I visited a maker of moulded plastic toys. They want a small floor robot that teaches coding without a screen and draws as it goes. A child of five or six keys in moves (forward, back, left, right), starts them, and can stop the robot at once. A marker traces the path. Buyers are schools, 20,000 robots a year. It is a mid-priced classroom product, so cost counts, but it must survive the classroom.

**Use**
- Their play mats have 150 mm squares. Footprint at most 140 x 140 mm. Storage trays leave 70 mm of height with the marker out. Mass under 350 g.
- At least 100 mm/s, or children lose interest.
- Corners must be drawn sharp, and a 150 mm square should close within 5 mm.
- It must cross mat joints and folds up to 2.5 mm high.
- It should notice an obstacle before touching it, and have a friendly face.
- A teacher's tablet should reach it by radio from 10 m.
- Two hours of use per charge, full again overnight from the schools' 5 V USB-C chargers. It must not drive while plugged in.

**Must fit**
- The schools' washable marker: 7.5 mm across, 128 mm long, full width from 11.5 mm above the tip. Children change it by hand.
- Toy bricks on its sides: 4.8 mm sockets at 8 mm pitch.

**Abuse and safety**
- It will fall off tables (850 mm) and be leaned on.
- Pull test of toy standard EN 71-1: anything a child can grip stays on under 90 N. The battery is reached only with a tool, and no loose screws may be left over.

**The maker**
- They want three bright colours but have no paint shop.
- Their toolroom builds no more than three side actions into a tool.
- Assembly is by hand, at benches with screwdrivers.

## Design

**Where the pen stands**

The drawing decides the layout. If the robot turns on the spot about a point midway between two driven wheels, a marker standing exactly there does not move, and the corner comes out sharp. A marker 30 mm behind the axle would be easier to house, but each quarter turn would draw an arc of π/2 x 30 = 47 mm. So the marker goes in the middle, and the two motors share what is left of the axle.

Small 12 x 10 mm metal gearmotors with encoders are 32 mm long. With their fronts 37.5 mm from the centre they end 5.5 mm from it, and a guide tube 10 mm across fits between them with 0.5 mm to spare on each side. Each motor has to start 10.5 mm further in, so that its shaft can slide out through the wall. That takes it across the tube's place, so the tube is a separate piece that goes in afterwards. I saw it from extruded ABS tube, 46 mm long with a 7.8 mm bore. Moulded with 0.6 degrees of draft, the bore would open by almost 1 mm along its length and the marker would wobble. As it is, the marker's play in the tube lets the nib wander about 0.15 + 11.5 x 0.3/44.5 = 0.23 mm each way. A 6.2 mm hole under the tube passes the marker's tip but stops its full width, so it sinks only 1.5 mm when the robot is lifted.

The wheels are 42 mm across. At 55 rpm that gives π x 42 x 55/60 = 121 mm/s. A 32 mm wheel would give 92 mm/s and miss the target. The wheels sit in recesses 20 mm deep in a 120 mm square body, so nothing of them stands out at the sides.

The motors are wound for 100 rpm at 6 V, which is about 62 rpm on one lithium cell at 3.7 V. I allow 0.4 N of drag from tyres, supports and nib: 0.4 x 21/2 = 4 mN m per wheel, against 20 rated and 70 at stall. With the cell down to 3.3 V they still turn at about 51 rpm, or 112 mm/s. The encoder sits ahead of the 150:1 gears, so one motor turn is under 1 mm of floor.

**Keeping the tyres on the floor**

Two wheels need support in front and behind. With a support only behind, a press of 1.6 N on the forward key, 21 mm ahead of the axle, makes 34 N mm. The weight holds back only 2.94 N x 4 mm = 12 N mm, so the robot would tip onto its nose. Two rigid supports have the opposite fault: a 2.5 mm fold under the front one lifts the tyres by 2.5 x 48/90 = 1.3 mm, and the robot stops.

So I put a 12 mm steel ball at each end in an acetal cup, the rear one rigid and the front one sprung with 3 mm of travel. When the rear ball climbs a 2.5 mm fold, the nose goes down 2.5 x 42/48 = 2.2 mm, which the spring also takes. The spring gives 0.085 N/mm: 0.13 N on a flat floor and 0.38 N at the stop. On a flat floor the rear ball carries about 0.36 N and the tyres 2.45 N, or 83% of the weight. A tyre climbing a 2.5 mm edge needs 1.2 N x 21 mm x sin 28° = 12 mN m, within the motor's rating.

The price of so soft a spring is that a firm press on the forward key can dip the body by almost 3 mm at the front ball, until the edge of its cup touches the floor. A stiffer one would take grip from the tyres.

**Energy**

I estimate 1.5 W on average. Three rechargeable AAA cells hold about 3.6 V x 0.8 Ah = 2.9 Wh, just short of two hours. One protected 18650 cell holds 3.7 x 2.2 = 8.1 Wh. It lies across the body 26.5 mm behind the axle, and its 48 g account for the 4 mm by which the centre of mass sits back. It charges at 0.4 A in about six hours. The 5 V from the charger also holds the drives off.

**Wheels that get leaned on**

The middle of the tread is 12.25 mm outside the gearbox. If a child puts 100 N on one wheel, a 3 mm shaft sees 100 x 12.25/2.65 = 460 MPa, and more where the flat is cut. I do not want the shaft to carry that. A sleeve on the base reaches into the wheel, 0.75 mm past the middle of the tread, and the hub's boss turns in it with 0.2 mm of play all round. In driving nothing touches. Under a lean or in a fall the boss is meant to land in the sleeve, whose root then sees about 100 x 10.1/131 = 8 MPa from the same 100 N. The shaft itself bends only 100 x 12.25³/(3 x 200,000 x 3.98) = 0.08 mm under that load, less than the 0.2 mm of play. Unless slack in the gearbox's bushes gives the other 0.12 mm, the boss does not land and the shaft carries it all. Before release that slack has to be measured, the sleeve's play cut to suit, and the landing tested. The hub is driven by the shaft's flat. Its five crush ribs alone would hold about 100 N, a thin margin over the 90 N pull, so an M1.6 x 5 screw with a locking patch, sunk in the hub's face, also ties it to the tapped end of the shaft. M2 would break through the flat. Under the screw's head, 90 N on π/4 x (3.2² - 1.8²) = 5.5 mm² of ABS makes 16 MPa, less than half of what it bears. The screw's preload comes on top, so its tightening torque has still to be worked out. The tapped shafts make the gearmotors a special order.

**Three colours, three layers**

Without paint, each colour has to be a piece: a purple base, a yellow band and a white top. All are moulded in ABS with 2 mm walls and 1 degree of draft, and at 20,000 a year the tools are justified. The band has no screws. It is clamped between step joints when four screws from below pull the top to the base.

The seams also save side actions. The eye openings are split near their middle by the lower seam, and the power switch's notch opens into the upper one. The base needs three slides, for its two sides and its front; the band needs two. Brick pegs 4.9 mm across stand in groups of four on each side lobe, two on the base and two on the band. They are 0.1 mm tight in a brick.

For the obstacle I use an ultrasonic module. A bumper switch reports only after contact, and infrared depends on the colour of what it meets. The module's two round transducers, 26 mm apart, become the eyes. A yellow bumper below them carries a grey polycarbonate panel and is screwed down inside by two lugs.

**Keys, board and leads**

The four arrow keys surround the marker at 21 mm pitch, with green and red at the rear corners. One board under the top carries all six switches, the power switch and, not drawn, the radio controller and the motor bridge. A separate key board would add a lead and more screws. The red key also cuts the bridge directly, so stopping does not wait for software. Each cap has a 15 mm flange behind a 13 mm opening.

Five plugged leads join the board to the lower half. They are long enough for the top to stand upright on the front edge while the plugs go in, then fold in front of and over the covered motors. None crosses a moving joint.

**Order of work**

Spring, plunger, balls and cups go in from below, then the bumper and the charging board. The motors' shafts slide into the sleeves, the wheels are pressed on against a fork behind each gearbox, and clamps close over the motors. Each hub then gets its screw, with the wheel held by hand to spare the gears. Tube, eyes and band follow, then the top with its keys and board. One screw size, 2.6 x 8, serves everywhere but in the wheel hubs and the battery cover, 22 in all. The cell is plugged in outside its bay and covered last. The cover's four screws stay captive in it, so a cell change needs one screwdriver and loses nothing.

**Against the brief**

- Footprint: met, 125.4 x 124 mm over pegs and bumper, of 140 x 140. Turning on the spot, the corners sweep 152 mm, so they just cross the lines of a 150 mm square.
- Height without marker: met, 61 mm of 70. Mass: met, about 300 g of 350.
- Speed: met, 121 mm/s against 100, and 112 with a low cell.
- Sharp corners: met by the pen's place, within a few tenths of a millimetre of play. Closing a square within 5 mm: to be tested. A fitted tyre grows about 0.6 mm, so each robot draws a square and stores its corrections.
- Folds of 2.5 mm: the travel is there, and the cups clear a flat floor by 3.4 mm, but the front one by only about 0.8 mm while the rear ball is on a fold. Climbing is to be tested.
- Marker and USB-C: met, with a 7.8 mm bore for the 7.5 mm marker, which lifts out by hand, and a USB-C socket. Brick fit: to be tested, since each group of pegs spans a seam.
- Two hours: met on the estimated draw, 8.1/1.5 = 5.4 h nominal. Overnight charge and no driving on the cable: met.
- Obstacle sensing and 10 m of radio: to be tested.
- Stopping at once: not shown. The red key cuts the bridge, but the motors then coast, and how far has to be measured at full speed. Friendly face: there are two eyes over a bumper; whether children like them is to be tested.
- Fall from 850 mm (2.5 J) and leaning: to be tested, including a fall onto the marker.
- 90 N pull: to be tested. The wheels have their screws as well as their crush ribs; the test must also show that the gearbox keeps its shaft under the same pull.
- Battery behind a tool, no loose screws: met. Three colours without paint, and at most three side actions: met.
- Assembly by hand with screwdrivers: not shown for the wheels, whose pressing force over the crush ribs must be measured.
- Cost: not costed. It needs prices for the tools and the special gearmotors before release.

Two weak spots remain. The gearboxes are of the open kind. Channel and clamp cover them, but fluff can still creep in through the gap round each hub's boss; a run on a fluffy floor must show whether that gap needs a seal. The two motor plugs are alike, and only the test square shows a swap; one plug and its socket must get eight poles, since six cores are needed and the charge plug has seven.

design.py (build123d, millimetres) builds the pieces and their assembly, and ends with product, the parts list, where each made piece names the folder of its shop programs. Its other words: bodies: what moves as one, the first standing still; joins: how the copies of a body hold; joints: a tree, each at 0 in the pose drawn; lifted: off the floor for this move; stops: copies that meet at the end of a range; rolls: how it runs on the floor; springs: their two ends; cables: drawn only; order: each copy with the way it comes from, and how far; show: about six seconds of the product at work; comes_out: pulls right out; along: threaded on before the wire is fixed; yearly: how many are made in a year; spec: the ratings, loads, sizes and flows of such a product; drives: what moves each axis; tools: tool points with their payload. Part 1 of 2:

FILE: design.py
"""Screen-free coding robot: two driven wheels, six keys and a marker midway between the wheels."""

import math

from build123d import *


# Shell: an H in plan, in three layers; the eyes look toward -y, the left wheel is on +x
BODY = 120
CORNER_R = 21
WAIST = 80
RECESS_L = 54
LOBE_R = 4
RECESS_R = 3
BASE_Z = 14
SEAM_Z = 42.5
BAND_Z = 55
TOP_Z = 58.5
BASE_EDGE_R = 2
TOP_EDGE_R = 2.5
WALL = 2
DRAFT = 1
FLOOR_R = 0.5  # inside corner of each hollow
RIB = 1.4  # at the root
RIB_DRAFT = 0.6
LIP = 0.9  # step joints between the layers
LIP_H = 1.5
LIP_PLAY = 0.15
FLOOR_Z = BASE_Z + WALL
CEILING_Z = TOP_Z - WALL

# Pegs that take toy bricks: studs at 8 pitch, without draft, 0.1 tight in a brick's 4.8 socket
PEG_D = 4.9
PEG_L = 2.7
PEG_PITCH = 8
PEG_Y = 36.5
WAIST_HOLE_D = 3.5  # status and charge lamps on the left; the right one lets the sound out
WAIST_HOLE_Z = 49

# Thread-forming screws 2.6 x 8 and their bosses
SCREW_D = 2.6
SCREW_L = 8
SCREW_HEAD_D = 4.9
SCREW_HEAD_H = 2.16
PILOT_D = 2.1
CLEAR_D = 2.9
BOSS_D = 5.5
PILOT_DEPTH = 7.5
DRAW = 0.15  # bosses end this short, so that their screws pull the seam shut and the clamps tight
TOWERS = [(x, y) for x in (-42, 42) for y in (-48, 48)]  # shell screws
TOWER_Z = 46
TOWER_D = 9.8
TOWER_BORE = 6.8

# Wheels
WHEEL_D = 42
WHEEL_W = 17.5
WHEEL_X = 41  # inner face
SHOULDER_R = 2.5
TREAD_LINE = 0.5  # fine groove between the tread and its outer shoulder
HUB_FACE_D = 28
DISH_D = 21
DISH_DEPTH = 6
HUB_BOSS_D = 7.5
SPOKES = 10
SPOKE_T = 1
HUB_WALL = 1.5
DRUM_D = 37.4
TYRE_SIDE = 2.5
TYRE_LIP = 2
TYRE_LIP_D = 34
TYRE_STRETCH = 0.022  # the bore is moulded this share under the hub's sizes; fitted, the tread grows 0.6 across
HUB_COLLAR = 2.2  # reaches into the wall
HUB_PLAY = 0.05  # of the bore on the shaft
HUB_PRESS = 0.2  # of its five crush ribs, on the diameter: they hold about 100 N once the plastic has settled
CRUSH_D = 0.8
CRUSH_X = 0.55  # of the two ribs on the flat
SLEEVE_D = 11.8
SLEEVE_PLAY = 0.2  # round the hub's boss
SLEEVE_END_PLAY = 0.5
GUSSET_H = 15  # over the axle
AXLE_Z = WHEEL_D / 2
SLEEVE_X = WHEEL_X + WHEEL_W - DISH_DEPTH - HUB_WALL - SLEEVE_END_PLAY  # its end

# N20 gearmotor with encoder: 12 x 10 gearbox, 3 mm D shaft
MOTOR_W = 12
MOTOR_H = 10
GEARS_L = 9
CAN_L = 15
MOTOR_L = 32
SHAFT_D = 3
SHAFT_FLAT = 2.5
SHAFT_L = 10
MOTOR_X = 37.5  # front of the gearbox
MOTOR_PLAY = 0.1
LEAD_X = 11  # the lead leaves the encoder's board through a slot in the channel
LEAD_D = 2
LEAD_SLOT = 1.9  # pinches it
CLAMP_X = 30
CLAMP_Y = 9.6
CLAMP_L = 31.5  # covers the gears and the encoder's magnet
FORK_X = 14  # on the clamp: holds the cell's harness
FORK_H = 3.5
EAR_D = 7
CLAMP_Z = AXLE_Z + MOTOR_H / 2

# Hub screws M1.6 x 5, each in the tapped end of its shaft
HUB_SCREW_D = 1.6
HUB_SCREW_PITCH = 0.35
HUB_SCREW_L = 5
HUB_SCREW_HEAD_D = 3.2
HUB_SCREW_HEAD_H = 1.3
HUB_TAP_DEPTH = 4
HUB_SEAT = MOTOR_X + SHAFT_L - WHEEL_X + 2  # of the screw's head, from the wheel's inner face

# Ball supports
BALL_D = 12
BALLS_Y = (-42, 48)
BALL_PLAY = 0.25
CUP_WALL = 1.6
CUP_LIP_Z = 3.4
CUP_SCREW_X = 11.5
PIP_D = 3.5  # the rear ball bears on it

# The front ball gives way to a mat's edge or a fold, so that the tyres keep the floor
BALL_RISE = 3
BALL_DROP = 0.6  # to the lip of its cup
PLUNGER_D = 8
PLUNGER_WALL = 1.2
PLUNGER_PLAY = 0.4
SPRING_D = 5  # 0.085 N/mm: 0.13 N on a flat floor, 0.38 N at the stop
SPRING_WIRE = 0.3
SPRING_COILS = 8
SPRING_FREE = 11.5
SPRING_L = 10
SPRING_Z = BALL_D + PLUNGER_WALL
WELL_Z = SPRING_Z + SPRING_L  # roof of the plunger's well
PLUNGER_L = WELL_Z - BALL_RISE - BALL_D

# Marker and its guide
MARKER_D = 7.5
MARKER_L = 128
MARKER_END = 3.5
MARKER_SHOULDER = 11.5
NIB_L = 4
PEN_MOUTH_D = 9.4
TUBE_D = 10
TUBE_BORE = 7.8
TUBE_Z = 10
TUBE_L = 46
COLLAR_D = 13
PEN_STOP_D = 6.2

# Eyes: ultrasonic module of the HC-SR04 pattern, 45 x 20 board
EYE_PITCH = 26
EYE_Z = 43.2
EYE_D = 16.6
EYE_PROUD = 0.5
MESH_D = 13.2
MESH_T = 0.5
EYE_OPEN_D = 11
EYE_BAR = 1.1
EYE_NOSE = 2.7
EYE_SHOULDER = 1
EYE_SOCKET = 2.5
EYE_SOCKET_D = 18.6
TRANSDUCER_D = 16
TRANSDUCER_L = 12
SONAR_W = 45
SONAR_H = 20
SONAR_POST_X = 21.5
SONAR_POST_Z = 38
SONAR_SLOT = 2.4
SONAR_BACKING = 6  # behind the slot: takes a push on the eyes
EYES_X = (-EYE_PITCH / 2, EYE_PITCH / 2)
EYE_Y = -BODY / 2 - EYE_PROUD + EYE_NOSE  # shoulder of the rim
SONAR_Y = EYE_Y + EYE_SHOULDER + TRANSDUCER_L  # front of the sensor's board

# Bumper
BUMPER_W = 66
BUMPER_H = 16
BUMPER_T = 4
BUMPER_Z = 24.5
BUMPER_R = 2
BUMPER_WALL = 1.6
PANEL_W = 41
PANEL_H = 10
PANEL_R = 2.5
PANEL_SUNK = 0.3
BUMPER_SCREW_X = 27
BUMPER_SCREW_Y = -53
LUG_W = 7  # two lugs reach through the front wall
LUG_HOLE = 3.2

# Keys, each on a 6 x 6 x 5 tactile switch
KEY_PITCH = 21
KEY_W = 12.5
KEY_R = 3
KEY_PROUD = 2.2
KEY_FOOT = 0.6
KEY_PLAY = 0.25
KEY_FLANGE = 15
KEY_WALL = 1.2
KEY_LEG_AT = 4.8
KEY_LEG_D = 1.6
KEY_LEG_GAP = 0.9  # a key pressed at a corner clicks when its leg has sunk 0.73
KEY_LIFT = 0.35  # under the top, so that no key is held down
KEY_TRAVEL = 0.25
TACT_W = 6
TACT_H = 5
TACT_BODY_H = 3.5
TACT_BUTTON_D = 3.5
KEYS = {"forward": (0, -KEY_PITCH), "left": (KEY_PITCH, 0), "back": (0, KEY_PITCH), "right": (-KEY_PITCH, 0), "go": (-KEY_PITCH, KEY_PITCH), "stop": (KEY_PITCH, KEY_PITCH)}

# Main board
BOARD_T = 1.6
BOARD_W = 74
BOARD_FRONT = -40
BOARD_REAR = 57
BOARD_R = 2
BOARD_TOP = 48
BOARD_PEN_D = 14
BOARD_SCREWS = [(side * x, y) for x, y in ((21, -21), (10.5, 10.5), (17, 34)) for side in (-1, 1)]
BOARD_Z = BOARD_TOP - BOARD_T
SLIDE_AT = (30.2, 51.9)  # power switch, 8.6 x 4.4, right angle
SLIDE_TRAVEL = 2
SLIDE_MID = 2.2
SLIDE_HOLES = [(-2, 0.9), (0, 0.9), (2, 0.9), (-4.1, 1.5), (4.1, 1.5)]  # x, diameter
LEVER_W = 2
LEVER_H = 1.5
LEVER_REACH = 6.25

# Slider on the power switch's lever
SLIDER_W = 6
SLIDER_H = 5
SLIDER_SUNK = 0.4  # inside the shell's outline, so that a fall or a bump lands on the wall and not on the switch
SLIDER_FLANGE = 13  # covers the notch from inside in both positions
SLIDER_T = 1.2
SLIDER_Y = 56.4  # back of the flange
SLIDER_PLAY = 0.3
SLIDER_GRIP = 0.04
SLIDER_Z = BOARD_TOP + 0.2 + SLIDER_H / 2
SLIDER_POCKET = SLIDE_AT[1] + LEVER_REACH - SLIDER_Y
FINGER_W = 16  # shallow recess in the band, in which a fingertip reaches the slider's ribs
FINGER_DEPTH = 1
FINGER_Z = 45.5

# JST PH sockets under the main board: poles, x, y, angle
PH_PITCH = 2
PH_H = 6
PH_W = 4.5
PH_OFFSET = 0.55  # from the pins to the middle of the housing
PH_MATED = 8
PH_HOLE = 0.75
PH_GRIP = 0.04
SOCKETS = {"left motor": (6, 19, -35, 0), "right motor": (6, -19, -35, 0), "sensor": (4, 0, -12, 0), "cell": (3, -31, -22, -90), "port": (7, 31, -13, 90)}

# Charging port: USB Type-C receptacle GCT USB4125, shell 8.94 x 3.26 x 6.8, its mouth flush with the bezel
USB_W = 8.94
USB_H = 3.26
USB_L = 6.8
USB_Y = -36.5
USB_Z = 28.8
USB_LEGS = [(x, y) for x in (-4.32, 4.32) for y in (-0.4, -4.2)]  # from the back of the shell
BEZEL_W = 14.5
BEZEL_H = 6.6
BEZEL_T = 1.5
BEZEL_COLLAR = 1.2
BEZEL_X = 60.6  # its face
PORT_NECK = 11  # port board
PORT_T = 1.2
PORT_X = (27.5, 36.5, 59.4)  # inner edge, shoulder, and the tip, which reaches through the wall
PORT_Y = (-46, -15)
PORT_SCREWS = [(32, -42.2), (32, -18.8)]
PORT_SOCKET = (7, 30.5, -30.5, 90)
PORT_TOP = USB_Z - USB_H / 2
PORT_Z = PORT_TOP - PORT_T

# Bay for a protected 18650 cell
CELL_D = 18.6
CELL_L = 68
CELL_Z = 19.7
BAY_Y = 26.5
BAY_L = 74.6
BAY_W = 20
BAY_Z = 9
BAY_ROOF = 35.6
SADDLE_X = 22
SADDLE_GAP = 4  # the cell's lead runs between the halves of a saddle
CELL_PLAY = 0.75  # at each end
COVER_T = 3
COVER_SCREWS = [(x * SADDLE_X, BAY_Y + y * 17) for x in (-1, 1) for y in (-1, 1)]
COVER_EAR = 14
PILLAR_D = 8.5
COVER_SEAT = 8.3  # of the screws' heads, which lie sunk in the cover
WEB_T = 1.2  # the screw cuts through this web once, and is captive from then on
WEB_HOLE = 2.2
CAPTIVE_L = 14
NECK_D = 1.9
NECK_L = 8  # the screw falls back 6.8 to the web, and is out of its pilot after 6
RELIEF_D = 3.1  # plain bore in the pillar and in the base, in which the loosened thread spins free
COVER_PILOT_Z = COVER_SEAT + NECK_L  # the pilot begins here, above that bore
PAD_L = 50
PAD_W = 10
PAD_T = 2
NOTCH_X = -FORK_X
NOTCH_W = 9  # the harness's plug passes through
NOTCH_Z = 31

SUBTRACT = Mode.SUBTRACT
UP = Align.CENTER, Align.CENTER, Align.MIN
DOWN = Align.CENTER, Align.CENTER, Align.MAX
FRONT = Plane.XZ  # heights on it count toward -y
SIDES = Plane.YZ, Plane.YZ.rotated((0, 0, 180))  # heights on them count outward


def lean(height, draft=DRAFT):
    """How far a drafted wall leans over a height."""
    return height * math.tan(math.radians(draft))


def plan(inset=0):
    """The H outline at the seam, or one that lies inset from it."""
    with BuildSketch() as outline:
        RectangleRounded(BODY - 2 * inset, BODY - 2 * inset, CORNER_R - inset)
        with Locations((WAIST / 2 + BODY / 2, 0), (-WAIST / 2 - BODY / 2, 0)):
            RectangleRounded(BODY + 2 * inset, RECESS_L + 2 * inset, RECESS_R + inset, mode=SUBTRACT)
        lobes = [v for v in outline.vertices() if abs(v.X) > BODY / 2 - inset - 0.01 and abs(v.Y) < RECESS_L / 2 + inset + 0.01]
        fillet(lobes, max(LOBE_R - inset, 0.6))
    return outline.sketch


def discs(d, at=((0, 0),)):
    with BuildSketch() as sketch:
        with Locations(*at):
            Circle(d / 2)
    return sketch.sketch


def pads(w, h, r=0, at=((0, 0),), angle=0):
    with BuildSketch() as sketch:
        with Locations(*at):
            RectangleRounded(w, h, r, rotation=angle) if r else Rectangle(w, h, rotation=angle)
    return sketch.sketch


def prism(sketch, start, end, draft=0, on=Plane.XY):
    """A sketch extruded from one height over a plane to another; with draft it narrows on the way."""
    neutral = Plane(on.offset(start).origin, z_dir=on.z_dir * (end - start))
    solids = extrude(on.offset(start) * sketch, abs(end - start), dir=neutral.z_dir, mode=Mode.PRIVATE).solids()
    if draft:
        solids = [solid.draft([face for face in solid.faces() if abs(face.normal_at().dot(on.z_dir)) < 0.5], neutral, draft) for solid in solids]
    return Part(solids)


def pull(sketch, start, end, draft=0, on=Plane.XY, mode=Mode.ADD):
    """Adds such an extrusion to the piece that is being built, or cuts it from it."""
    add(prism(sketch, start, end, draft, on), mode=mode)


def hollow(sketch, start, end):
    """Cuts a drafted hollow with a rounded floor from the piece that is being built."""
    core = prism(sketch, start, end, DRAFT).solid()
    add(core.fillet(FLOOR_R, core.edges().group_by(Axis.Z)[-1 if end > start else 0]), mode=SUBTRACT)


def pilots(places, start, end):
    """Cuts pilot holes for the screws, each with a lead-in."""
    pull(discs(PILOT_D, places), start, end, RIB_DRAFT, mode=SUBTRACT)
    pull(discs(SCREW_D + 0.1, places), start, start + math.copysign(0.4, end - start), 45, mode=SUBTRACT)


def pegs(z):
    """One row of brick pegs on all four lobes."""
    row = [(side * PEG_Y + step * PEG_PITCH / 2, z) for side in (-1, 1) for step in (-1, 1)]
    with BuildPart() as studs:
        for side in SIDES:
            pull(discs(PEG_D, row), BODY / 2 - WALL / 2, BODY / 2 + PEG_L, on=side)
        fillet([e for e in studs.edges().filter_by(GeomType.CIRCLE) if abs(e.center().X) > BODY / 2], 1.1)
    return studs.part


EYES = [(x, EYE_Z) for x in EYES_X]
BUMPER_SCREWS = [(x, BUMPER_SCREW_Y) for x in (-BUMPER_SCREW_X, BUMPER_SCREW_X)]
LUG_SLOTS = [(x, BUMPER_Z) for x, y in BUMPER_SCREWS]
BUMPER_Y = -BODY / 2 + lean(SEAM_Z - BUMPER_Z - BUMPER_H / 2)
LUG_REACH = BUMPER_SCREW_Y - BUMPER_Y  # from the bumper's back to the screw
LUG_T = RIB - 2 * lean(LUG_REACH + BUMPER_T - BUMPER_WALL, RIB_DRAFT)  # at the screw
CLAMP_SCREWS = [(x, y) for x in (CLAMP_X, -CLAMP_X) for y in (-CLAMP_Y, CLAMP_Y)]
CUP_SCREWS = [(x, y) for y in BALLS_Y for x in (-CUP_SCREW_X, CUP_SCREW_X)]
FRONT_BALL, REAR_BALL = ([(0, y)] for y in BALLS_Y)
AXLE = [(0, AXLE_Z)]
BAY = [(0, BAY_Y)]
PORT = [(USB_Y, USB_Z)]
PORT_OPENING = (PORT_NECK + 0.5, 2 * (USB_Z - PORT_Z + 0.15), 0.3)
PORT_WALL_X = BODY / 2 - WALL - 0.8  # just inside the wall
INLINE_Z = CELL_Z + CELL_D / 2 + PH_W / 2  # the cell's plug and its socket lie on the cell


def ph_length(poles):
    return (poles - 1) * PH_PITCH + 3.9


def lead_notch():
    """The way out of the bay for the cell's harness, at the corner of roof and front wall."""
    with BuildPart() as notch:
        pull(pads(NOTCH_W + 1, 7, 1, [(NOTCH_X, BAY_Y - BAY_W / 2 - 1)]), BAY_ROOF + WALL + 1, NOTCH_Z, 5)
    return notch.part


def sleeve_bore(side):
    """The room for a hub's boss, through the sleeve and the wall."""
    return prism(discs(HUB_BOSS_D + 2 * SLEEVE_PLAY, AXLE), SLEEVE_X, MOTOR_X - 0.3, RIB_DRAFT, side)


def sleeve(side):
    """The tube on the waist that a hub's boss turns in, with a gusset over it."""
    root = WAIST / 2 - WALL / 2 - 0.5
    with BuildPart() as tube:
        pull(pads(RIB, GUSSET_H, 0, [(0, AXLE_Z + GUSSET_H / 2)]), root, SLEEVE_X, RIB_DRAFT, side)
        pull(discs(2 * GUSSET_H + 2, AXLE), root, SLEEVE_X, 45, side, Mode.INTERSECT)
        pull(discs(SLEEVE_D, AXLE), root, SLEEVE_X, RIB_DRAFT, side)
    return tube.part


def make_base():
    with BuildPart() as base:
        # tub, with the lip that locates the band
        pull(plan(), SEAM_Z, BASE_Z, DRAFT)
        fillet(base.edges().group_by(Axis.Z)[0], BASE_EDGE_R)
        pull(plan(WALL - LIP), SEAM_Z, SEAM_Z + LIP_H)
        pull(plan(WALL), SEAM_Z, SEAM_Z + LIP_H, mode=SUBTRACT)
        hollow(plan(WALL), SEAM_Z, FLOOR_Z)
        add(pegs(SEAM_Z - PEG_PITCH / 2))
        pull(discs(EYE_D + 0.2, EYES), BODY / 2 + 1, BODY / 2 - WALL - 1, on=FRONT, mode=SUBTRACT)
        pull(pads(EYE_D + 0.2, 3 * WALL, 0, [(x, -BODY / 2) for x in EYES_X]), SEAM_Z, SEAM_Z + LIP_H, mode=SUBTRACT)

        # towers for the shell screws
        pull(discs(TOWER_D, TOWERS), FLOOR_Z, TOWER_Z, DRAFT)
        pull(discs(TOWER_BORE, TOWERS), BASE_Z, TOWER_Z - WALL, DRAFT, mode=SUBTRACT)
        pull(discs(CLEAR_D, TOWERS), TOWER_Z - WALL, TOWER_Z, mode=SUBTRACT)

        # battery bay, open from below
        bay = pads(BAY_L + 2 * WALL, BAY_W + 2 * WALL, 1 + WALL, BAY)
        pull(bay, BASE_Z, BAY_ROOF + WALL, DRAFT)
        pull(bay, BASE_Z, BAY_Z, DRAFT)
        hollow(pads(BAY_L, BAY_W, 1.5, BAY), BAY_Z, BAY_ROOF)
        half = (BAY_W + 1 - SADDLE_GAP) / 2
        saddles = [(x * SADDLE_X, BAY_Y + y * (SADDLE_GAP + half) / 2) for x in (-1, 1) for y in (-1, 1)]
        pull(pads(RIB, half, 0, saddles), BAY_ROOF, CELL_Z + 5, RIB_DRAFT)
        pull(discs(CELL_D, [(BAY_Y, CELL_Z)]), -CELL_L / 2, CELL_L / 2, on=Plane.YZ, mode=SUBTRACT)
        pull(pads(3, RIB, 0, [(x * (CELL_L / 2 + CELL_PLAY + 1.5), BAY_Y) for x in (-1, 1)]), BAY_ROOF, BASE_Z + 1, RIB_DRAFT)
        add(lead_notch(), mode=SUBTRACT)

        # collar for the pen tube, with the shoulder that stops the marker
        pull(discs(COLLAR_D), BASE_Z, TUBE_Z - WALL, DRAFT)
        pull(discs(TUBE_D + 0.25), FLOOR_Z, TUBE_Z, RIB_DRAFT, mode=SUBTRACT)
        pull(discs(TUBE_D + 1), FLOOR_Z, FLOOR_Z - 0.5, 45, mode=SUBTRACT)
        pull(discs(PEN_STOP_D), TUBE_Z, TUBE_Z - WALL, mode=SUBTRACT)

        # motor channel from wall to wall with a slot for each lead, clamp bosses, sleeves for the hubs
        cheek = (MOTOR_W + MOTOR_PLAY + RIB) / 2
        pull(pads(WAIST - WALL - 1, RIB, 0, [(0, -cheek), (0, cheek)]), FLOOR_Z, CLAMP_Z - DRAW, RIB_DRAFT)
        pull(pads(LEAD_SLOT + 0.1, 2 * RIB, 0, [(-LEAD_X, -cheek), (LEAD_X, -cheek)]), CLAMP_Z, FLOOR_Z + 0.5, RIB_DRAFT, mode=SUBTRACT)
        pull(discs(BOSS_D + 0.2, CLAMP_SCREWS), FLOOR_Z, CLAMP_Z - DRAW, RIB_DRAFT)
        pilots(CLAMP_SCREWS, CLAMP_Z - DRAW, FLOOR_Z + 1)
        pull(pads(2 * MOTOR_X, MOTOR_W + MOTOR_PLAY), FLOOR_Z, FLOOR_Z + FLOOR_R, mode=SUBTRACT)  # square corners for the gearboxes
        for side in SIDES:
            add(sleeve(side))
            add(sleeve_bore(side), mode=SUBTRACT)
            pull(discs(HUB_BOSS_D + 2 * SLEEVE_PLAY + 0.8, AXLE), SLEEVE_X, SLEEVE_X - 0.6, 45, side, SUBTRACT)

        # rings and bosses for the ball cups, a pip for the rear ball, a well for the front ball's plunger and spring
        pull(discs(BALL_D + 2 * BALL_PLAY - 0.2, FRONT_BALL + REAR_BALL), BASE_Z, BASE_Z - LIP_H, DRAFT)
        pull(discs(BALL_D - 1.6, FRONT_BALL + REAR_BALL), BASE_Z - LIP_H, BASE_Z, DRAFT, mode=SUBTRACT)
        pull(discs(BOSS_D, CUP_SCREWS), FLOOR_Z, BASE_Z + PILOT_DEPTH + 1.5, DRAFT)
        pilots(CUP_SCREWS, BASE_Z, BASE_Z + PILOT_DEPTH)
        pull(discs(PIP_D, REAR_BALL), BASE_Z, BALL_D, DRAFT)
        pull(discs(PLUNGER_D + PLUNGER_PLAY + 2 * RIB + 0.4, FRONT_BALL), FLOOR_Z, WELL_Z + WALL, RIB_DRAFT)
        pull(discs(PLUNGER_D + PLUNGER_PLAY, FRONT_BALL), BASE_Z, WELL_Z, RIB_DRAFT, mode=SUBTRACT)
        pull(discs(PLUNGER_D + PLUNGER_PLAY + 0.8, FRONT_BALL), BASE_Z, BASE_Z + 0.6, 45, mode=SUBTRACT)
        pull(discs(SPRING_D - 2 * SPRING_WIRE - 0.3, FRONT_BALL), WELL_Z, WELL_Z - 1.2, 20)  # centres the spring

        # bosses for the battery cover
        pull(discs(BOSS_D + 0.2, COVER_SCREWS), FLOOR_Z, COVER_PILOT_Z + PILOT_DEPTH + 1.2, RIB_DRAFT)
        pull(discs(RELIEF_D, COVER_SCREWS), BASE_Z, COVER_PILOT_Z, DRAFT, mode=SUBTRACT)
        pilots(COVER_SCREWS, COVER_PILOT_Z, COVER_PILOT_Z + PILOT_DEPTH - 0.3)

        # slots and bosses for the bumper's lugs, slotted posts for the sensor, each with a rib to the wall
        wall_y = -BODY / 2 + WALL - 0.5
        seat, slot_y, slot_z = BUMPER_Z - LUG_T / 2, SONAR_Y + BOARD_T / 2, EYE_Z - SONAR_H / 2 - 0.3
        for x, end, top in ((BUMPER_SCREW_X, BUMPER_SCREW_Y, seat - 1.5), (SONAR_POST_X, SONAR_Y, slot_z - 1)):
            pull(pads(RIB, end - wall_y, 0, [(side * x, (end + wall_y) / 2) for side in (-1, 1)]), FLOOR_Z, top, RIB_DRAFT)
        pull(discs(BOSS_D + 0.2, BUMPER_SCREWS), FLOOR_Z, seat, RIB_DRAFT)
        pilots(BUMPER_SCREWS, seat, FLOOR_Z)
        pull(pads(LUG_W + 0.4, RIB + 0.4, 0, LUG_SLOTS), BODY / 2, BODY / 2 - WALL - 0.6, on=FRONT, mode=SUBTRACT)
        sides = -SONAR_POST_X, SONAR_POST_X
        pull(pads(WALL + 0.2, WALL + SONAR_SLOT + SONAR_BACKING, 0, [(x, slot_y + (SONAR_BACKING - WALL) / 2) for x in sides]), FLOOR_Z, SONAR_POST_Z, RIB_DRAFT)
        pull(pads(2 * WALL, SONAR_SLOT, 0, [(x, slot_y) for x in sides]), SONAR_POST_Z, slot_z, RIB_DRAFT, mode=SUBTRACT)

        # charging port: posts and a rest for its board, recess for the bezel
        pull(discs(BOSS_D + 0.2, PORT_SCREWS), FLOOR_Z, PORT_Z, RIB_DRAFT)
        pilots(PORT_SCREWS, PORT_Z, FLOOR_Z + 1)
        pull(pads(6, RIB, 0, [(PORT_WALL_X - 1.8, USB_Y)]), FLOOR_Z, PORT_Z, RIB_DRAFT)
        pull(pads(BEZEL_W + 0.2, BEZEL_H + 0.2, 1.1, PORT), BODY / 2 + 1, BEZEL_X - BEZEL_T, on=Plane.YZ, mode=SUBTRACT)
        pull(pads(*PORT_OPENING, PORT), BEZEL_X - BEZEL_T, PORT_WALL_X, on=Plane.YZ, mode=SUBTRACT)
    return base.part


def switch_notch():
    """The way out for the power slider and the recess round it, in the rear wall of the band."""
    sill = SLIDER_Z - SLIDER_H / 2 - SLIDER_PLAY
    width = SLIDER_W + SLIDE_TRAVEL + 2 * SLIDER_PLAY + 2 * lean(BAND_Z - sill, 4)
    face = BODY / 2 - lean(BAND_Z - SEAM_Z)
    with BuildPart() as notch:
        pull(pads(width, 5 * WALL, 0, [(SLIDE_AT[0], BODY / 2)]), BAND_Z, sill, 4)
        pull(pads(FINGER_W, 2 * FINGER_DEPTH, FLOOR_R, [(SLIDE_AT[0], face)]), BAND_Z, FINGER_Z, DRAFT)
    return notch.part


def make_band():
    with BuildPart() as band:
        pull(plan(), SEAM_Z, BAND_Z, DRAFT)
        pull(plan(WALL), SEAM_Z, BAND_Z, DRAFT, mode=SUBTRACT)
        add(pegs(SEAM_Z + PEG_PITCH / 2))
        pull(plan(WALL - LIP - LIP_PLAY), SEAM_Z, SEAM_Z + LIP_H + LIP_PLAY, mode=SUBTRACT)
        pull(discs(EYE_D + 0.2, EYES), BODY / 2 + 1, BODY / 2 - WALL - 1, on=FRONT, mode=SUBTRACT)
        for side in SIDES:
            pull(discs(WAIST_HOLE_D, [(0, WAIST_HOLE_Z)]), WAIST / 2, WAIST / 2 - WALL - 0.5, on=side, mode=SUBTRACT)
        add(switch_notch(), mode=SUBTRACT)
    return band.part


def make_top():
    edge = lean(BAND_Z - SEAM_Z)
    lip = edge + WALL + LIP_PLAY
    with BuildPart() as top:
        pull(plan(edge), BAND_Z, TOP_Z, DRAFT)
        fillet(top.edges().group_by(Axis.Z)[-1], TOP_EDGE_R)
        pull(plan(lip), BAND_Z, BAND_Z - LIP_H, DRAFT)
        pull(plan(lip + LIP + 0.1), BAND_Z - LIP_H, CEILING_Z, DRAFT, mode=SUBTRACT)
        pull(pads(KEY_W + 2 * KEY_PLAY, KEY_W + 2 * KEY_PLAY, KEY_R + KEY_PLAY, KEYS.values()), CEILING_Z, TOP_Z, mode=SUBTRACT)

        # ribs between the keys, bosses for the shell and the board
        pull(pads(RIB - 0.3, BODY - 4 * WALL - 10, 0, [(x * KEY_PITCH / 2, 0) for x in (-1, 1)]), CEILING_Z, CEILING_Z - 2.5, RIB_DRAFT)
        for places, end in ((TOWERS, TOWER_Z + DRAW), (BOARD_SCREWS, BOARD_TOP)):
            pull(discs(BOSS_D + 0.2, places), CEILING_Z, end, RIB_DRAFT)
            pilots(places, end, CEILING_Z)

        # pen hole, and the collar that takes the tube
        pull(discs(COLLAR_D), CEILING_Z, CEILING_Z - 4.5, DRAFT)
        pull(discs(TUBE_D + 0.3), CEILING_Z - 4.5, CEILING_Z, DRAFT, mode=SUBTRACT)
        pull(discs(COLLAR_D - 1), CEILING_Z - 4.5, CEILING_Z - 2.5, 25, mode=SUBTRACT)  # finds the tube as the shell closes
        with Locations((0, 0, TOP_Z)):
            CounterSinkHole(TUBE_BORE / 2 + 0.1, PEN_MOUTH_D / 2, WALL, 70)
    return top.part


def make_bumper():
    inside = BUMPER_T - BUMPER_WALL
    with BuildPart() as bumper:
        pull(pads(BUMPER_W, BUMPER_H, BUMPER_R), 0, BUMPER_T, DRAFT)
        fillet(bumper.edges().group_by(Axis.Z)[-1], 1.5)
        hollow(pads(BUMPER_W - 2 * BUMPER_WALL, BUMPER_H - 2 * BUMPER_WALL, 0.8), 0, inside)
        pull(pads(PANEL_W + 0.3, PANEL_H + 0.3, PANEL_R + 0.15), inside, BUMPER_T, mode=SUBTRACT)
        # lugs, screwed down inside the base
        pull(pads(LUG_W, RIB, 0, [(x, 0) for x, y in BUMPER_SCREWS]), inside, -LUG_REACH - LUG_W / 2, RIB_DRAFT)
        pull(discs(LUG_HOLE, [(x, -LUG_REACH) for x, y in BUMPER_SCREWS]), -RIB, RIB, on=FRONT, mode=SUBTRACT)
    return bumper.part


def make_bumper_panel():
    flange = BUMPER_T - BUMPER_WALL
    with BuildPart() as panel:
        pull(pads(PANEL_W + 3, BUMPER_H - 2 * BUMPER_WALL - 1, PANEL_R + 1), 0, flange, DRAFT)
        pull(pads(PANEL_W, PANEL_H, PANEL_R), flange, BUMPER_T - PANEL_SUNK, DRAFT)
        pull(pads(PANEL_W - 1.5, PANEL_H - 1.5, PANEL_R - 0.5), 0, flange - 0.5, 15, mode=SUBTRACT)
    return panel.part


def make_eye_rim():
    back = -EYE_SHOULDER - EYE_SOCKET
    with BuildPart() as rim:
        pull(discs(EYE_D), 0, EYE_NOSE, DRAFT)
        fillet(rim.edges().group_by(Axis.Z)[-1], 0.5)
        pull(discs(MESH_D + 0.2), EYE_NOSE, EYE_NOSE - MESH_T - 0.1, mode=SUBTRACT)
        # socket for the transducer, which is also the flange behind the wall
        pull(discs(EYE_SOCKET_D), 0, back, DRAFT)
        pull(discs(TRANSDUCER_D + 0.25), back, -EYE_SHOULDER, DRAFT, mode=SUBTRACT)
        pull(discs(EYE_OPEN_D), EYE_NOSE, -EYE_SHOULDER, DRAFT, mode=SUBTRACT)
        for angle in (0, 90):  # a cross behind the mesh keeps fingers out
            pull(pads(EYE_OPEN_D + 0.5, EYE_BAR, angle=angle), -EYE_SHOULDER, EYE_NOSE - MESH_T - 0.1, RIB_DRAFT)
    return rim.part


def make_eye_mesh():
    with BuildPart() as mesh:
        pull(discs(MESH_D), 0, MESH_T)
    return mesh.part


KEY_Z = CEILING_Z - KEY_LIFT  # top of the flange, the key's origin
KEY_TOP = TOP_Z + KEY_PROUD - KEY_Z


def make_key():
    foot = TOP_Z + KEY_FOOT - KEY_Z
    roof = KEY_TOP - KEY_WALL - 0.3
    legs = [(x * KEY_LEG_AT, y * KEY_LEG_AT) for x in (-1, 1) for y in (-1, 1)]
    with BuildPart() as key:
        pull(pads(KEY_FLANGE, KEY_FLANGE, KEY_R), -KEY_WALL, 0, DRAFT)
        pull(pads(KEY_W, KEY_W, KEY_R), 0, foot, DRAFT)
        pull(pads(KEY_W - 1, KEY_W - 1, KEY_R - 0.5), foot, KEY_TOP, 8)
        fillet(key.edges().group_by(Axis.Z)[-1], 0.7)
        # hollow, with a cross stem for the switch and four legs that limit its tilt
        hollow(pads(KEY_W - 3.2, KEY_W - 3.2, 2), -KEY_WALL, roof)
        for angle in (0, 90):
            pull(pads(4, 1.1, angle=angle), roof, BOARD_TOP + TACT_H - KEY_Z, RIB_DRAFT)
        pull(discs(KEY_LEG_D, legs), -KEY_WALL, BOARD_TOP + KEY_LEG_GAP - KEY_Z, DRAFT)
    return key.part


def make_arrow_key():
    with BuildPart() as key:
        add(make_key())
        with BuildSketch(Plane.XY.offset(KEY_TOP)):
            Polygon((0, -3.5), (3, 0), (1.2, 0), (1.2, 3), (-1.2, 3), (-1.2, 0), (-3, 0), align=None)
        extrude(amount=0.3)
    return key.part


def make_power_slider():
    face = BODY / 2 - SLIDER_SUNK - 0.4 - SLIDER_Y
    lever = [(0, BOARD_TOP + SLIDE_MID - SLIDER_Z)]
    with BuildPart() as slider:
        pull(pads(SLIDER_FLANGE, SLIDER_H, 0.6), 0, SLIDER_T, DRAFT)
        pull(pads(SLIDER_W, SLIDER_H - 0.1, 0.8), SLIDER_T, face, DRAFT)
        fillet(slider.edges().group_by(Axis.Z)[-1], 0.4)
        pull(pads(1, SLIDER_H - 1.4, 0.3, [(k * 1.8, 0) for k in (-1, 0, 1)]), face, face + 0.4, 20)  # ribs for the fingertip
        pull(pads(LEVER_W - SLIDER_GRIP, LEVER_H - SLIDER_GRIP, 0, lever), 0, SLIDER_POCKET, mode=SUBTRACT)
        pull(pads(LEVER_W + 0.6, LEVER_H + 0.6, 0, lever), 0, 0.5, 45, mode=SUBTRACT)
    return slider.part


def make_wheel_hub():
    shoulder = WHEEL_W - TYRE_SIDE
    dish = WHEEL_W - DISH_DEPTH
    web = dish - HUB_WALL
    flat = SHAFT_FLAT - SHAFT_D / 2
    flat_from, shaft_end = -HUB_COLLAR, MOTOR_X + SHAFT_L - WHEEL_X
    with BuildPart() as hub:
        # drum under the tyre, and the face ring
        pull(discs(DRUM_D), TYRE_LIP, shoulder, DRAFT)
        fillet(hub.edges().group_by(Axis.Z)[-1], 1)
        pull(discs(HUB_FACE_D), shoulder, WHEEL_W, DRAFT)
        fillet(hub.edges().group_by(Axis.Z)[-1], 0.4)
        pull(discs(DRUM_D - 2 * HUB_WALL), TYRE_LIP, shoulder - HUB_WALL, DRAFT, mode=SUBTRACT)
        pull(discs(HUB_FACE_D - 2.2), shoulder - HUB_WALL, WHEEL_W - HUB_WALL, DRAFT, mode=SUBTRACT)
        # dish with its boss and ribs
        pull(discs(DISH_D + 2.4), WHEEL_W - HUB_WALL, web, DRAFT)
        pull(discs(DISH_D), WHEEL_W, dish, DRAFT, mode=SUBTRACT)
        pull(discs(HUB_BOSS_D), dish, WHEEL_W - 0.3, DRAFT)
        for k in range(SPOKES // 2):
            pull(pads(DISH_D + 1, SPOKE_T, angle=k * 360 / SPOKES), dish, WHEEL_W - 1.5, RIB_DRAFT)
        # D bore for the 3 mm shaft: the flat drives, five crush ribs and a screw in the shaft's end hold the wheel on
        pull(discs(HUB_BOSS_D), web, -HUB_COLLAR, RIB_DRAFT)
        with BuildSketch(Plane.XY.offset(flat_from)):
            Circle((SHAFT_D + HUB_PLAY) / 2)
            with Locations((0, flat + HUB_PLAY / 2)):
                Rectangle(SHAFT_D, SHAFT_D, align=(Align.CENTER, Align.MIN), mode=SUBTRACT)
        extrude(amount=shaft_end - flat_from, mode=SUBTRACT)
        behind = (CRUSH_D - HUB_PRESS) / 2
        ribs = [(-CRUSH_X, flat + behind), (CRUSH_X, flat + behind), *PolarLocations(SHAFT_D / 2 + behind, 3, 210, 180)]
        pull(discs(CRUSH_D, ribs), shaft_end, flat_from)
        pull(discs(SHAFT_D + 0.6), flat_from, flat_from + 1.6, 30, mode=SUBTRACT)  # leads the shaft onto the ribs
        pull(discs(HUB_SCREW_D + 0.2), shaft_end, HUB_SEAT + 1, mode=SUBTRACT)
        pull(discs(HUB_SCREW_HEAD_D + 0.7), WHEEL_W, HUB_SEAT, DRAFT, mode=SUBTRACT)  # way in for the screw's head
    return hub.part


def make_tyre():
    with BuildPart() as tyre:
        Cylinder(WHEEL_D / 2, WHEEL_W, align=UP)
        fillet(tyre.edges().filter_by(GeomType.CIRCLE), SHOULDER_R)
        pull(discs(DRUM_D * (1 - TYRE_STRETCH)), TYRE_LIP, WHEEL_W - TYRE_SIDE, DRAFT, mode=SUBTRACT)
        fillet(tyre.edges(Select.LAST).filter_by(GeomType.CIRCLE).sort_by(Axis.Z)[-1], 1)
        pull(discs(TYRE_LIP_D), 0, TYRE_LIP, mode=SUBTRACT)
        pull(discs(HUB_FACE_D * (1 - TYRE_STRETCH)), TYRE_LIP, WHEEL_W, mode=SUBTRACT)
        with Locations((0, 0, WHEEL_W - SHOULDER_R - TREAD_LINE)):
            Torus(WHEEL_D / 2 + 0.1, TREAD_LINE / 2 + 0.05, mode=SUBTRACT)
    return tyre.part


def make_motor_clamp():
    ears = [(0, -CLAMP_Y), (0, CLAMP_Y)]
    behind = MOTOR_X - GEARS_L - CLAMP_X - 0.05
    with BuildPart() as clamp:
        with BuildSketch():
            with Locations((MOTOR_X - CLAMP_X - 0.3 - CLAMP_L / 2, 0)):
                RectangleRounded(CLAMP_L, MOTOR_W + 2, 1)
            SlotCenterToCenter(2 * CLAMP_Y, EAR_D, rotation=90)
        extrude(amount=WALL)
        pull(discs(CLEAR_D, ears), 0, WALL, mode=SUBTRACT)
        pull(pads(RIB, 5, 0, [(FORK_X - CLAMP_X + side * (LEAD_SLOT + RIB) / 2, 0) for side in (-1, 1)]), WALL, WALL + FORK_H, RIB_DRAFT)
        # two lugs catch the corners of the gearbox from behind
        with BuildSketch(Plane.YZ.offset(behind)):
            Rectangle(MOTOR_W - 0.1, 1.7, align=(Align.CENTER, Align.MAX))
            with Locations((0, -MOTOR_H / 2)):
                Circle(MOTOR_W / 2 + 0.05, mode=SUBTRACT)
        extrude(amount=-2.5)
    return clamp.part


def make_ball_cup():
    bore, centre = BALL_D / 2 + BALL_PLAY, BALL_D / 2
    ears = [(-CUP_SCREW_X, 0), (CUP_SCREW_X, 0)]
    with BuildPart() as cup:
        with BuildSketch(Plane.XY.offset(BASE_Z)):
            Circle(bore + CUP_WALL + 0.5)
            SlotCenterToCenter(2 * CUP_SCREW_X, EAR_D)
        extrude(amount=-WALL)
        with BuildSketch(Plane.XZ):
            with BuildLine():
                Polyline((0, BASE_Z), (bore + CUP_WALL + lean(BASE_Z - centre), BASE_Z), (bore + CUP_WALL, centre))
                CenterArc((0, centre), bore + CUP_WALL, 0, -90)
                Line((0, centre - bore - CUP_WALL), (0, BASE_Z))
            make_face()
        revolve(axis=Axis.Z)
        with BuildSketch(Plane.XZ):
            with BuildLine():
                Polyline((0, BASE_Z), (bore + lean(BASE_Z - centre, 0.6), BASE_Z), (bore, centre))
                CenterArc((0, centre), bore, 0, -90)
                Line((0, centre - bore), (0, BASE_Z))
            make_face()
        revolve(axis=Axis.Z, mode=SUBTRACT)
        split(bisect_by=Plane.XY.offset(CUP_LIP_Z))
        pull(discs(CLEAR_D, ears), BASE_Z, BASE_Z - WALL, mode=SUBTRACT)
    return cup.part


def make_castor_plunger():
    with BuildPart() as plunger:
        pull(discs(PLUNGER_D), -PLUNGER_L, 0, RIB_DRAFT)
        fillet(plunger.edges().group_by(Axis.Z)[-1], 0.6)
        pull(discs(PLUNGER_D - 2 * PLUNGER_WALL), -PLUNGER_L, -PLUNGER_WALL, RIB_DRAFT, mode=SUBTRACT)
    return plunger.part


def make_castor_spring():
    with BuildPart() as spring:
        with BuildSketch():
            Circle(SPRING_D / 2)
            Circle(SPRING_D / 2 - SPRING_WIRE, mode=SUBTRACT)
        extrude(amount=SPRING_L)
    return spring.part


COVER_W = BAY_W + 2 * WALL - 0.2


def make_battery_cover():
    ears = [(x, y - BAY_Y) for x, y in COVER_SCREWS]
    seat = COVER_SEAT - BAY_Z
    with BuildPart() as cover:
        with BuildSketch() as plate:
            RectangleRounded(BAY_L + 2 * WALL - 0.2, COVER_W, 1 + WALL)
            with Locations((-SADDLE_X, 0), (SADDLE_X, 0)):
                RectangleRounded(COVER_EAR, 2 * ears[-1][1] + PILLAR_D + 2, 5)
            fillet([v for v in plate.vertices() if abs(abs(v.Y) - COVER_W / 2) < 0.01 and abs(v.X) < SADDLE_X + COVER_EAR / 2 + 0.01], 2)
        pull(plate.sketch, 0, -COVER_T, DRAFT)
        # four pillars that stand against the floor, each with a captive screw
        pull(discs(PILLAR_D, ears), 0, seat + WEB_T + 0.5, DRAFT)
        pull(discs(BOSS_D + 0.5, ears), 0, BASE_Z - BAY_Z, DRAFT)
        pull(discs(SCREW_HEAD_D + 0.5, ears), -COVER_T, seat, DRAFT, mode=SUBTRACT)
        pull(discs(WEB_HOLE, ears), seat, seat + WEB_T, mode=SUBTRACT)
        pull(discs(RELIEF_D, ears), BASE_Z - BAY_Z, seat + WEB_T, RIB_DRAFT, mode=SUBTRACT)
        # a lip that enters the bay and stiffens the plate
        pull(pads(BAY_L - 0.5, BAY_W - 0.5, 1.5), 0, LIP_H, DRAFT)
        pull(pads(BAY_L - 0.5 - 2 * RIB, BAY_W - 0.5 - 2 * RIB, 0.5), LIP_H, 0, DRAFT, mode=SUBTRACT)
    return cover.part


def make_foam_pad():
    with BuildPart() as pad:
        pull(pads(PAD_L, PAD_W, 1), 0, PAD_T)
    return pad.part


def make_pen_tube():
    with BuildPart() as tube:
        with BuildSketch():
            Circle(TUBE_D / 2)
            Circle(TUBE_BORE / 2, mode=SUBTRACT)
        extrude(amount=TUBE_L)
    return tube.part


def make_port_bezel():
    w, h, r = PORT_OPENING
    with BuildPart() as bezel:
        pull(pads(BEZEL_W, BEZEL_H, 1), 0, BEZEL_T, DRAFT)
        fillet(bezel.edges().group_by(Axis.Z)[-1], 0.4)
        pull(pads(w - 0.15, h - 0.15, r), 0, -BEZEL_COLLAR)
        pull(pads(USB_W + 0.5, USB_H + 0.5, 1.45), -BEZEL_COLLAR, BEZEL_T, mode=SUBTRACT)
        # room for the tip of the port board
        pull(pads(w, BEZEL_H, 0, [(0, 0.5 - USB_H / 2 - BEZEL_H / 2)]), -BEZEL_COLLAR, PORT_X[2] + 0.15 - BEZEL_X + BEZEL_T, mode=SUBTRACT)
        pull(discs(1.2, [(x * (BEZEL_W + USB_W) / 4, 0) for x in (-1, 1)]), BEZEL_T, BEZEL_T - 0.5, mode=SUBTRACT)
    return bezel.part


def socket_pins(poles, x, y, angle):
    """Where a socket's pins stand on its board, pin 1 first."""
    along = [(k - (poles - 1) / 2) * PH_PITCH for k in range(poles)]
    return [(x + s * math.cos(math.radians(angle)), y + s * math.sin(math.radians(angle))) for s in along]


def main_outline():
    with BuildSketch() as outline:
        with Locations((0, (BOARD_FRONT + BOARD_REAR) / 2)):
            RectangleRounded(BOARD_W, BOARD_REAR - BOARD_FRONT, BOARD_R)
        Circle(BOARD_PEN_D / 2, mode=SUBTRACT)
    return outline.sketch


def make_main_board():
    with BuildPart() as board:
        with BuildSketch():
            add(main_outline())
            add(discs(CLEAR_D, BOARD_SCREWS), mode=SUBTRACT)
            add(discs(PH_HOLE, [pin for socket in SOCKETS.values() for pin in socket_pins(*socket)]), mode=SUBTRACT)
            for x, d in SLIDE_HOLES:
                add(discs(d, [(SLIDE_AT[0] + x, SLIDE_AT[1])]), mode=SUBTRACT)
        extrude(amount=BOARD_T)
    return board.part


USB_BACK = BEZEL_X - USB_L


def port_outline():
    inner, shoulder, tip = PORT_X
    with BuildSketch() as outline:
        add(pads(shoulder - inner, PORT_Y[1] - PORT_Y[0], 0, [((inner + shoulder) / 2, sum(PORT_Y) / 2)]))
        add(pads(tip - inner, PORT_NECK, 0, [((inner + tip) / 2, USB_Y)]))
        fillet(outline.vertices(), 1)
    return outline.sketch


def make_port_board():
    with BuildPart() as board:
        pull(port_outline(), 0, PORT_T)
        pull(discs(CLEAR_D, PORT_SCREWS), 0, PORT_T, mode=SUBTRACT)
        pull(discs(PH_HOLE, socket_pins(*PORT_SOCKET)), 0, PORT_T, mode=SUBTRACT)
        pull(pads(1.2, 0.6, 0.29, [(USB_BACK - y, USB_Y + x) for x, y in USB_LEGS]), 0, PORT_T, mode=SUBTRACT)
    return board.part




def make_gearmotor():
    end = -GEARS_L - CAN_L
    with BuildPart() as motor:
        Box(MOTOR_W, MOTOR_H, 1.5, align=DOWN)  # front plate
        with Locations((0, 0, -GEARS_L + 1)):
            Box(MOTOR_W, MOTOR_H, 1, align=DOWN)
        with Locations((MOTOR_W / 2 - 1.1, 1.1 - MOTOR_H / 2, -0.5), (1.1 - MOTOR_W / 2, MOTOR_H / 2 - 1.1, -0.5)):
            Cylinder(1, GEARS_L - 1, align=DOWN)  # posts between the plates
        with Locations((-1.8, -1.8, 0.8 - GEARS_L)):
            Cylinder(2.9, 3.2, align=UP)  # a middle gear
        Cylinder(2, 0.8, align=UP)  # output bush
        Cylinder(SHAFT_D / 2 + 0.03, 4, mode=SUBTRACT)
        with Locations((-4.5, 0, 0), (4.5, 0, 0)):
            Cylinder(0.8, 4, mode=SUBTRACT)
        with BuildSketch(Plane.XY.offset(-GEARS_L)):
            Circle(MOTOR_W / 2)
            Rectangle(MOTOR_W + 1, MOTOR_H, mode=Mode.INTERSECT)
        extrude(amount=-CAN_L)
        with Locations((0, 0, end)):
            Cylinder(2.5, 1, align=DOWN)  # rear bearing
        with Locations((-4, 0, end), (4, 0, end)):
            Box(0.4, 1.8, 3, align=DOWN)  # terminals
        with Locations((0, 0, end - 2)):
            Box(MOTOR_W, MOTOR_H, 1, align=DOWN)  # encoder board
            Cylinder(0.5, 4, align=DOWN)
        with Locations((0, 0, -MOTOR_L)):
            Cylinder(3.8, 3, align=UP)  # magnet on the rear shaft
    return motor.part


def make_gearmotor_shaft():
    with BuildPart() as shaft:
        pull(discs(SHAFT_D), -4.5, SHAFT_L)
        with Locations((0, SHAFT_FLAT - SHAFT_D / 2, 1)):
            Box(SHAFT_D, SHAFT_D, SHAFT_L, align=(Align.CENTER, Align.MIN, Align.MIN), mode=SUBTRACT)
        pull(discs(HUB_SCREW_D), SHAFT_L, SHAFT_L - HUB_TAP_DEPTH - 1, mode=SUBTRACT)  # tapped for the hub's screw, drawn at the thread's full width
        with BuildSketch(Plane.XY.offset(-4.5)):
            Circle(3.3)
            with PolarLocations(3.5, 22):
                Rectangle(0.9, 0.5)  # teeth of the last gear
        extrude(amount=2.8)
    return shaft.part


SONAR_PLUG = (0, 2.5 - SONAR_H / 2)
SONAR_PLUG_L = 6


def make_sonar_board():
    with BuildPart() as board:
        pull(pads(SONAR_W, SONAR_H, 1), 0, -BOARD_T)
        pull(pads(4.5, 10, 2.2, [(0, 5)], 90), 0, 3.5)  # crystal
        pull(pads(4, 9, 0, [(x, 2) for x in (-14, 0, 14)]), -BOARD_T, -BOARD_T - 1.5)  # driver, controller, amplifier
        pull(pads(10, 3, 0, [SONAR_PLUG]), -BOARD_T, -BOARD_T - SONAR_PLUG_L)  # header with its plug
    return board.part


def make_transducer():
    with BuildPart() as can:
        Cylinder(TRANSDUCER_D / 2, TRANSDUCER_L, align=UP)
        chamfer(can.edges().group_by(Axis.Z)[-1], 0.4)
        pull(discs(TRANSDUCER_D - 3), TRANSDUCER_L, TRANSDUCER_L - 0.6, mode=SUBTRACT)  # sound opening
    return can.part


def make_tact_switch():
    side = TACT_W / 2
    leg = [(side - 0.3, 1), (side - 0.3, 1.3), (side + 0.7, 1.3), (side + 0.7, 0.3), (side + 1.5, 0.3), (side + 1.5, 0), (side + 0.4, 0), (side + 0.4, 1)]
    with BuildPart() as body:
        Box(TACT_W, TACT_W, TACT_BODY_H - 0.4, align=UP)
        pull(pads(TACT_W - 0.3, TACT_W - 0.3), TACT_BODY_H - 0.4, TACT_BODY_H)  # steel cover
        pull(discs(TACT_BUTTON_D + 0.2), TACT_BODY_H, TACT_BODY_H - 0.8 - KEY_TRAVEL, mode=SUBTRACT)
        for y in (-2.25, 2.25):
            with BuildSketch(Plane.XZ.offset(y)):
                with BuildLine():
                    Polyline(*leg, close=True)
                make_face()
                mirror(about=Plane.YZ)
            extrude(amount=0.35, both=True)
    return body.part


def make_tact_button():
    with BuildPart() as button:
        pull(discs(TACT_BUTTON_D), TACT_BODY_H - 0.8, TACT_H)
        chamfer(button.edges().group_by(Axis.Z)[-1], 0.15)
    return button.part


def make_slide_switch():
    with BuildPart() as body:
        with Locations(Location((0, 0, SLIDE_MID), (90, 0, 0))):
            Box(8.2, 4, 4.5)
            with Locations((0, 0, 0.4)):
                Box(8.6, 2 * SLIDE_MID, 3.7)  # steel frame
            with Locations((0, 0, 2.25)):
                Box(LEVER_W + 0.2 + SLIDE_TRAVEL, LEVER_H + 0.2, 2, mode=SUBTRACT)
        pull(pads(0.6, 0.4, 0, [(x, 0) for x, d in SLIDE_HOLES[:3]]), 0.5, -3.2)
        pull(pads(0.3, 1.1, 0, [(x, 0) for x, d in SLIDE_HOLES[3:]]), 0.5, -3)
    return body.part


def make_slide_lever():
    with BuildPart() as lever:
        pull(pads(LEVER_W, LEVER_H, 0, [(-SLIDE_TRAVEL / 2, SLIDE_MID)]), 1.3, LEVER_REACH, on=FRONT)
    return lever.part


def make_usb_socket():
    mouth = [(0, USB_H / 2)]
    with BuildPart() as socket:
        pull(pads(USB_W, USB_H, 1.25, mouth), 0, USB_L, on=FRONT)
        pull(pads(8.34, 2.56, 1, mouth), USB_L - 6.2, USB_L, on=FRONT, mode=SUBTRACT)
        pull(pads(6.7, 0.7, 0, mouth), USB_L - 6.2, USB_L - 1, on=FRONT)  # tongue
        pull(pads(0.28, 0.8, 0, USB_LEGS), USB_H / 2, -1)
    return socket.part

def make_socket(poles, pins=True):
    middle = [(0, -PH_OFFSET)]
    with BuildPart() as socket:
        pull(pads(ph_length(poles), PH_W, 0, middle), 0, PH_H)
        pull(pads(ph_length(poles) - 1.2, PH_W - 1.2, 0, middle), 1.5, PH_H, mode=SUBTRACT)
        pull(pads(2, 1, 0, [(0, PH_W / 2 - PH_OFFSET - 0.4)]), 2.5, PH_H, mode=SUBTRACT)  # keyway
        if pins:
            pull(pads(0.5, 0.5, 0, socket_pins(poles, 0, 0, 0)), 0, -3.4)
    return socket.part


def make_plug(poles):
    middle = [(0, -PH_OFFSET)]
    with BuildPart() as plug:
        pull(pads(ph_length(poles) - 1.2 + PH_GRIP, PH_W - 1.2 + PH_GRIP, 0, middle), 1.5, PH_MATED)
        pull(pads(1.8, 1, 0, [(0, PH_W / 2 - PH_OFFSET - 0.6)]), 2.7, PH_MATED)  # key
        pull(pads(ph_length(poles) - 0.1, PH_W - 1.2, 0, middle), PH_MATED - 1, PH_MATED)  # grip
    return plug.part


def make_cell():
    with BuildPart() as cell:
        Cylinder(CELL_D / 2, CELL_L)
        fillet(cell.edges().filter_by(GeomType.CIRCLE), 0.8)
    return cell.part


def make_ball():
    with BuildPart() as ball:
        Sphere(BALL_D / 2)
    return ball.part


def make_marker_barrel():
    with BuildPart() as barrel:
        pull(discs(MARKER_D), MARKER_SHOULDER, MARKER_L - MARKER_END)
        pull(discs(MARKER_D - 2), MARKER_SHOULDER, NIB_L, 9)
    return barrel.part


def make_marker_end():
    with BuildPart() as end:
        pull(discs(MARKER_D), MARKER_L - MARKER_END, MARKER_L)
        fillet(end.edges().group_by(Axis.Z)[-1], 0.8)
    return end.part


def make_marker_nib():
    with BuildPart() as nib:
        pull(discs(2.2), NIB_L, 0, 10)
    return nib.part


def make_screw(length=SCREW_L):
    with BuildPart() as screw:
        with BuildSketch(Plane.XZ):
            Polygon((0, -length), (0.25, -length), (SCREW_D / 2, 0.8 * SCREW_D - length), (SCREW_D / 2, 0), (SCREW_HEAD_D / 2, 0), (SCREW_HEAD_D / 2, 1.25), (1.65, SCREW_HEAD_H), (0, SCREW_HEAD_H), align=None)
        revolve(axis=Axis.Z)
        for angle in (0, 90):
            pull(pads(2.6, 0.6, angle=angle), SCREW_HEAD_H, 1, mode=SUBTRACT)  # cross recess
    return screw.part


def make_cover_screw():
    with BuildPart() as screw:
        add(make_screw(CAPTIVE_L))
        pull(discs(SCREW_D + 1), 0, -NECK_L, mode=SUBTRACT)
        pull(discs(NECK_D), 0, -NECK_L)
    return screw.part


def make_hub_screw():
    with BuildPart() as screw:
        pull(discs(HUB_SCREW_D), 0, -HUB_SCREW_L)
        pull(discs(HUB_SCREW_HEAD_D), 0, HUB_SCREW_HEAD_H)
        fillet(screw.edges().group_by(Axis.Z)[-1], 0.4)
        for angle in (0, 90):
            pull(pads(1.6, 0.4, angle=angle), HUB_SCREW_HEAD_H, 0.5, mode=SUBTRACT)  # cross recess
    return screw.part


def on_side(k, x):
    """On the axle, x out from the middle: 0 is the left side, 1 the right."""
    return Rot(0, 0, 180 * k) * Location(Plane.YZ.offset(x)) * Pos(0, AXLE_Z)


def on_front(x, y, z):
    return Location((x, y, z), (90, 0, 0))


def from_below(x, y, z):
    return Location((x, y, z), (180, 0, 0))


def under_board(name):
    poles, x, y, angle = SOCKETS[name]
    return Pos(x, y, BOARD_Z) * Rot(0, 0, angle) * Rot(180, 0, 0)


INLINE = Location(SIDES[1]) * Pos(-BAY_Y, INLINE_Z + PH_OFFSET)
ON_PORT = Location((*PORT_SOCKET[1:3], PORT_TOP), (0, 0, PORT_SOCKET[3]))

if __name__ == "__main__":
    screw, key, arrow_key, hub, tyre = make_screw(), make_key(), make_arrow_key(), make_wheel_hub(), make_tyre()
    motor, shaft, clamp, cup, ball = make_gearmotor(), make_gearmotor_shaft(), make_motor_clamp(), make_ball_cup(), make_ball()
    rim, mesh, transducer, tact_switch, tact_button = make_eye_rim(), make_eye_mesh(), make_transducer(), make_tact_switch(), make_tact_button()
    socket_7, socket_6, plug_7, plug_6, plug_3 = make_socket(7), make_socket(6), make_plug(7), make_plug(6), make_plug(3)
    cover_screw, hub_screw = make_cover_screw(), make_hub_screw()
    arrows = list(KEYS.values())[:4]
    assembly = Compound(children=[
        Location() * make_base(),  # Base-1
        Location() * make_band(),  # Band-1
        Location() * make_top(),  # Top-1
        on_front(0, BUMPER_Y, BUMPER_Z) * make_bumper(),  # Bumper-1
        on_front(0, BUMPER_Y, BUMPER_Z) * make_bumper_panel(),  # Bumper panel-1
        *[on_front(x, EYE_Y, EYE_Z) * rim for x in EYES_X],  # Eye rim
        *[on_front(x, EYE_Y - EYE_NOSE + MESH_T + 0.1, EYE_Z) * mesh for x in EYES_X],  # Eye mesh
        on_front(0, SONAR_Y, EYE_Z) * make_sonar_board(),  # Ultrasonic sensor board-1
        *[on_front(x, SONAR_Y, EYE_Z) * transducer for x in EYES_X],  # Ultrasonic transducer
        *[Location((x, y, KEY_Z), (0, 0, 90 * k)) * arrow_key for k, (x, y) in enumerate(arrows)],  # Arrow key
        Location((*KEYS["go"], KEY_Z)) * key,  # Green key-1
        Location((*KEYS["stop"], KEY_Z)) * key,  # Red key-1
        *[on_side(k, MOTOR_X) * motor for k in (0, 1)],  # Gearmotor
        *[on_side(k, MOTOR_X) * shaft for k in (0, 1)],  # Gearmotor shaft
        *[Rot(0, 0, 180 * k) * Pos(CLAMP_X, 0, CLAMP_Z) * clamp for k in (0, 1)],  # Motor clamp
        *[on_side(k, WHEEL_X) * hub for k in (0, 1)],  # Wheel hub
        *[on_side(k, WHEEL_X) * tyre for k in (0, 1)],  # Tyre
        *[Location((0, y, 0)) * cup for y in BALLS_Y],  # Ball cup
        *[Location((0, y, BALL_D / 2)) * ball for y in BALLS_Y],  # Castor ball
        from_below(0, BALLS_Y[0], BALL_D) * make_castor_plunger(),  # Castor plunger-1
        Location((0, BALLS_Y[0], SPRING_Z)) * make_castor_spring(),  # Castor spring-1
        Location((0, 0, TUBE_Z)) * make_pen_tube(),  # Pen tube-1
        Location() * make_marker_barrel(),  # Marker barrel-1
        Location() * make_marker_end(),  # Marker end-1
        Location() * make_marker_nib(),  # Marker nib-1
        Location((0, 0, BOARD_Z)) * make_main_board(),  # Main board-1
        *[Location((x, y, BOARD_TOP)) * tact_switch for x, y in KEYS.values()],  # Key switch
        *[Location((x, y, BOARD_TOP)) * tact_button for x, y in KEYS.values()],  # Key switch button
        Location((*SLIDE_AT, BOARD_TOP), (0, 0, 180)) * make_slide_switch(),  # Power switch-1
        Location((*SLIDE_AT, BOARD_TOP), (0, 0, 180)) * make_slide_lever(),  # Power switch lever-1
        Location((SLIDE_AT[0] + SLIDE_TRAVEL / 2, SLIDER_Y, SLIDER_Z), (90, 180, 0)) * make_power_slider(),  # Power slider-1
        *[under_board(name) * socket_6 for name in ("left motor", "right motor")],  # Motor socket
        *[under_board(name) * plug_6 for name in ("left motor", "right motor")],  # Motor plug
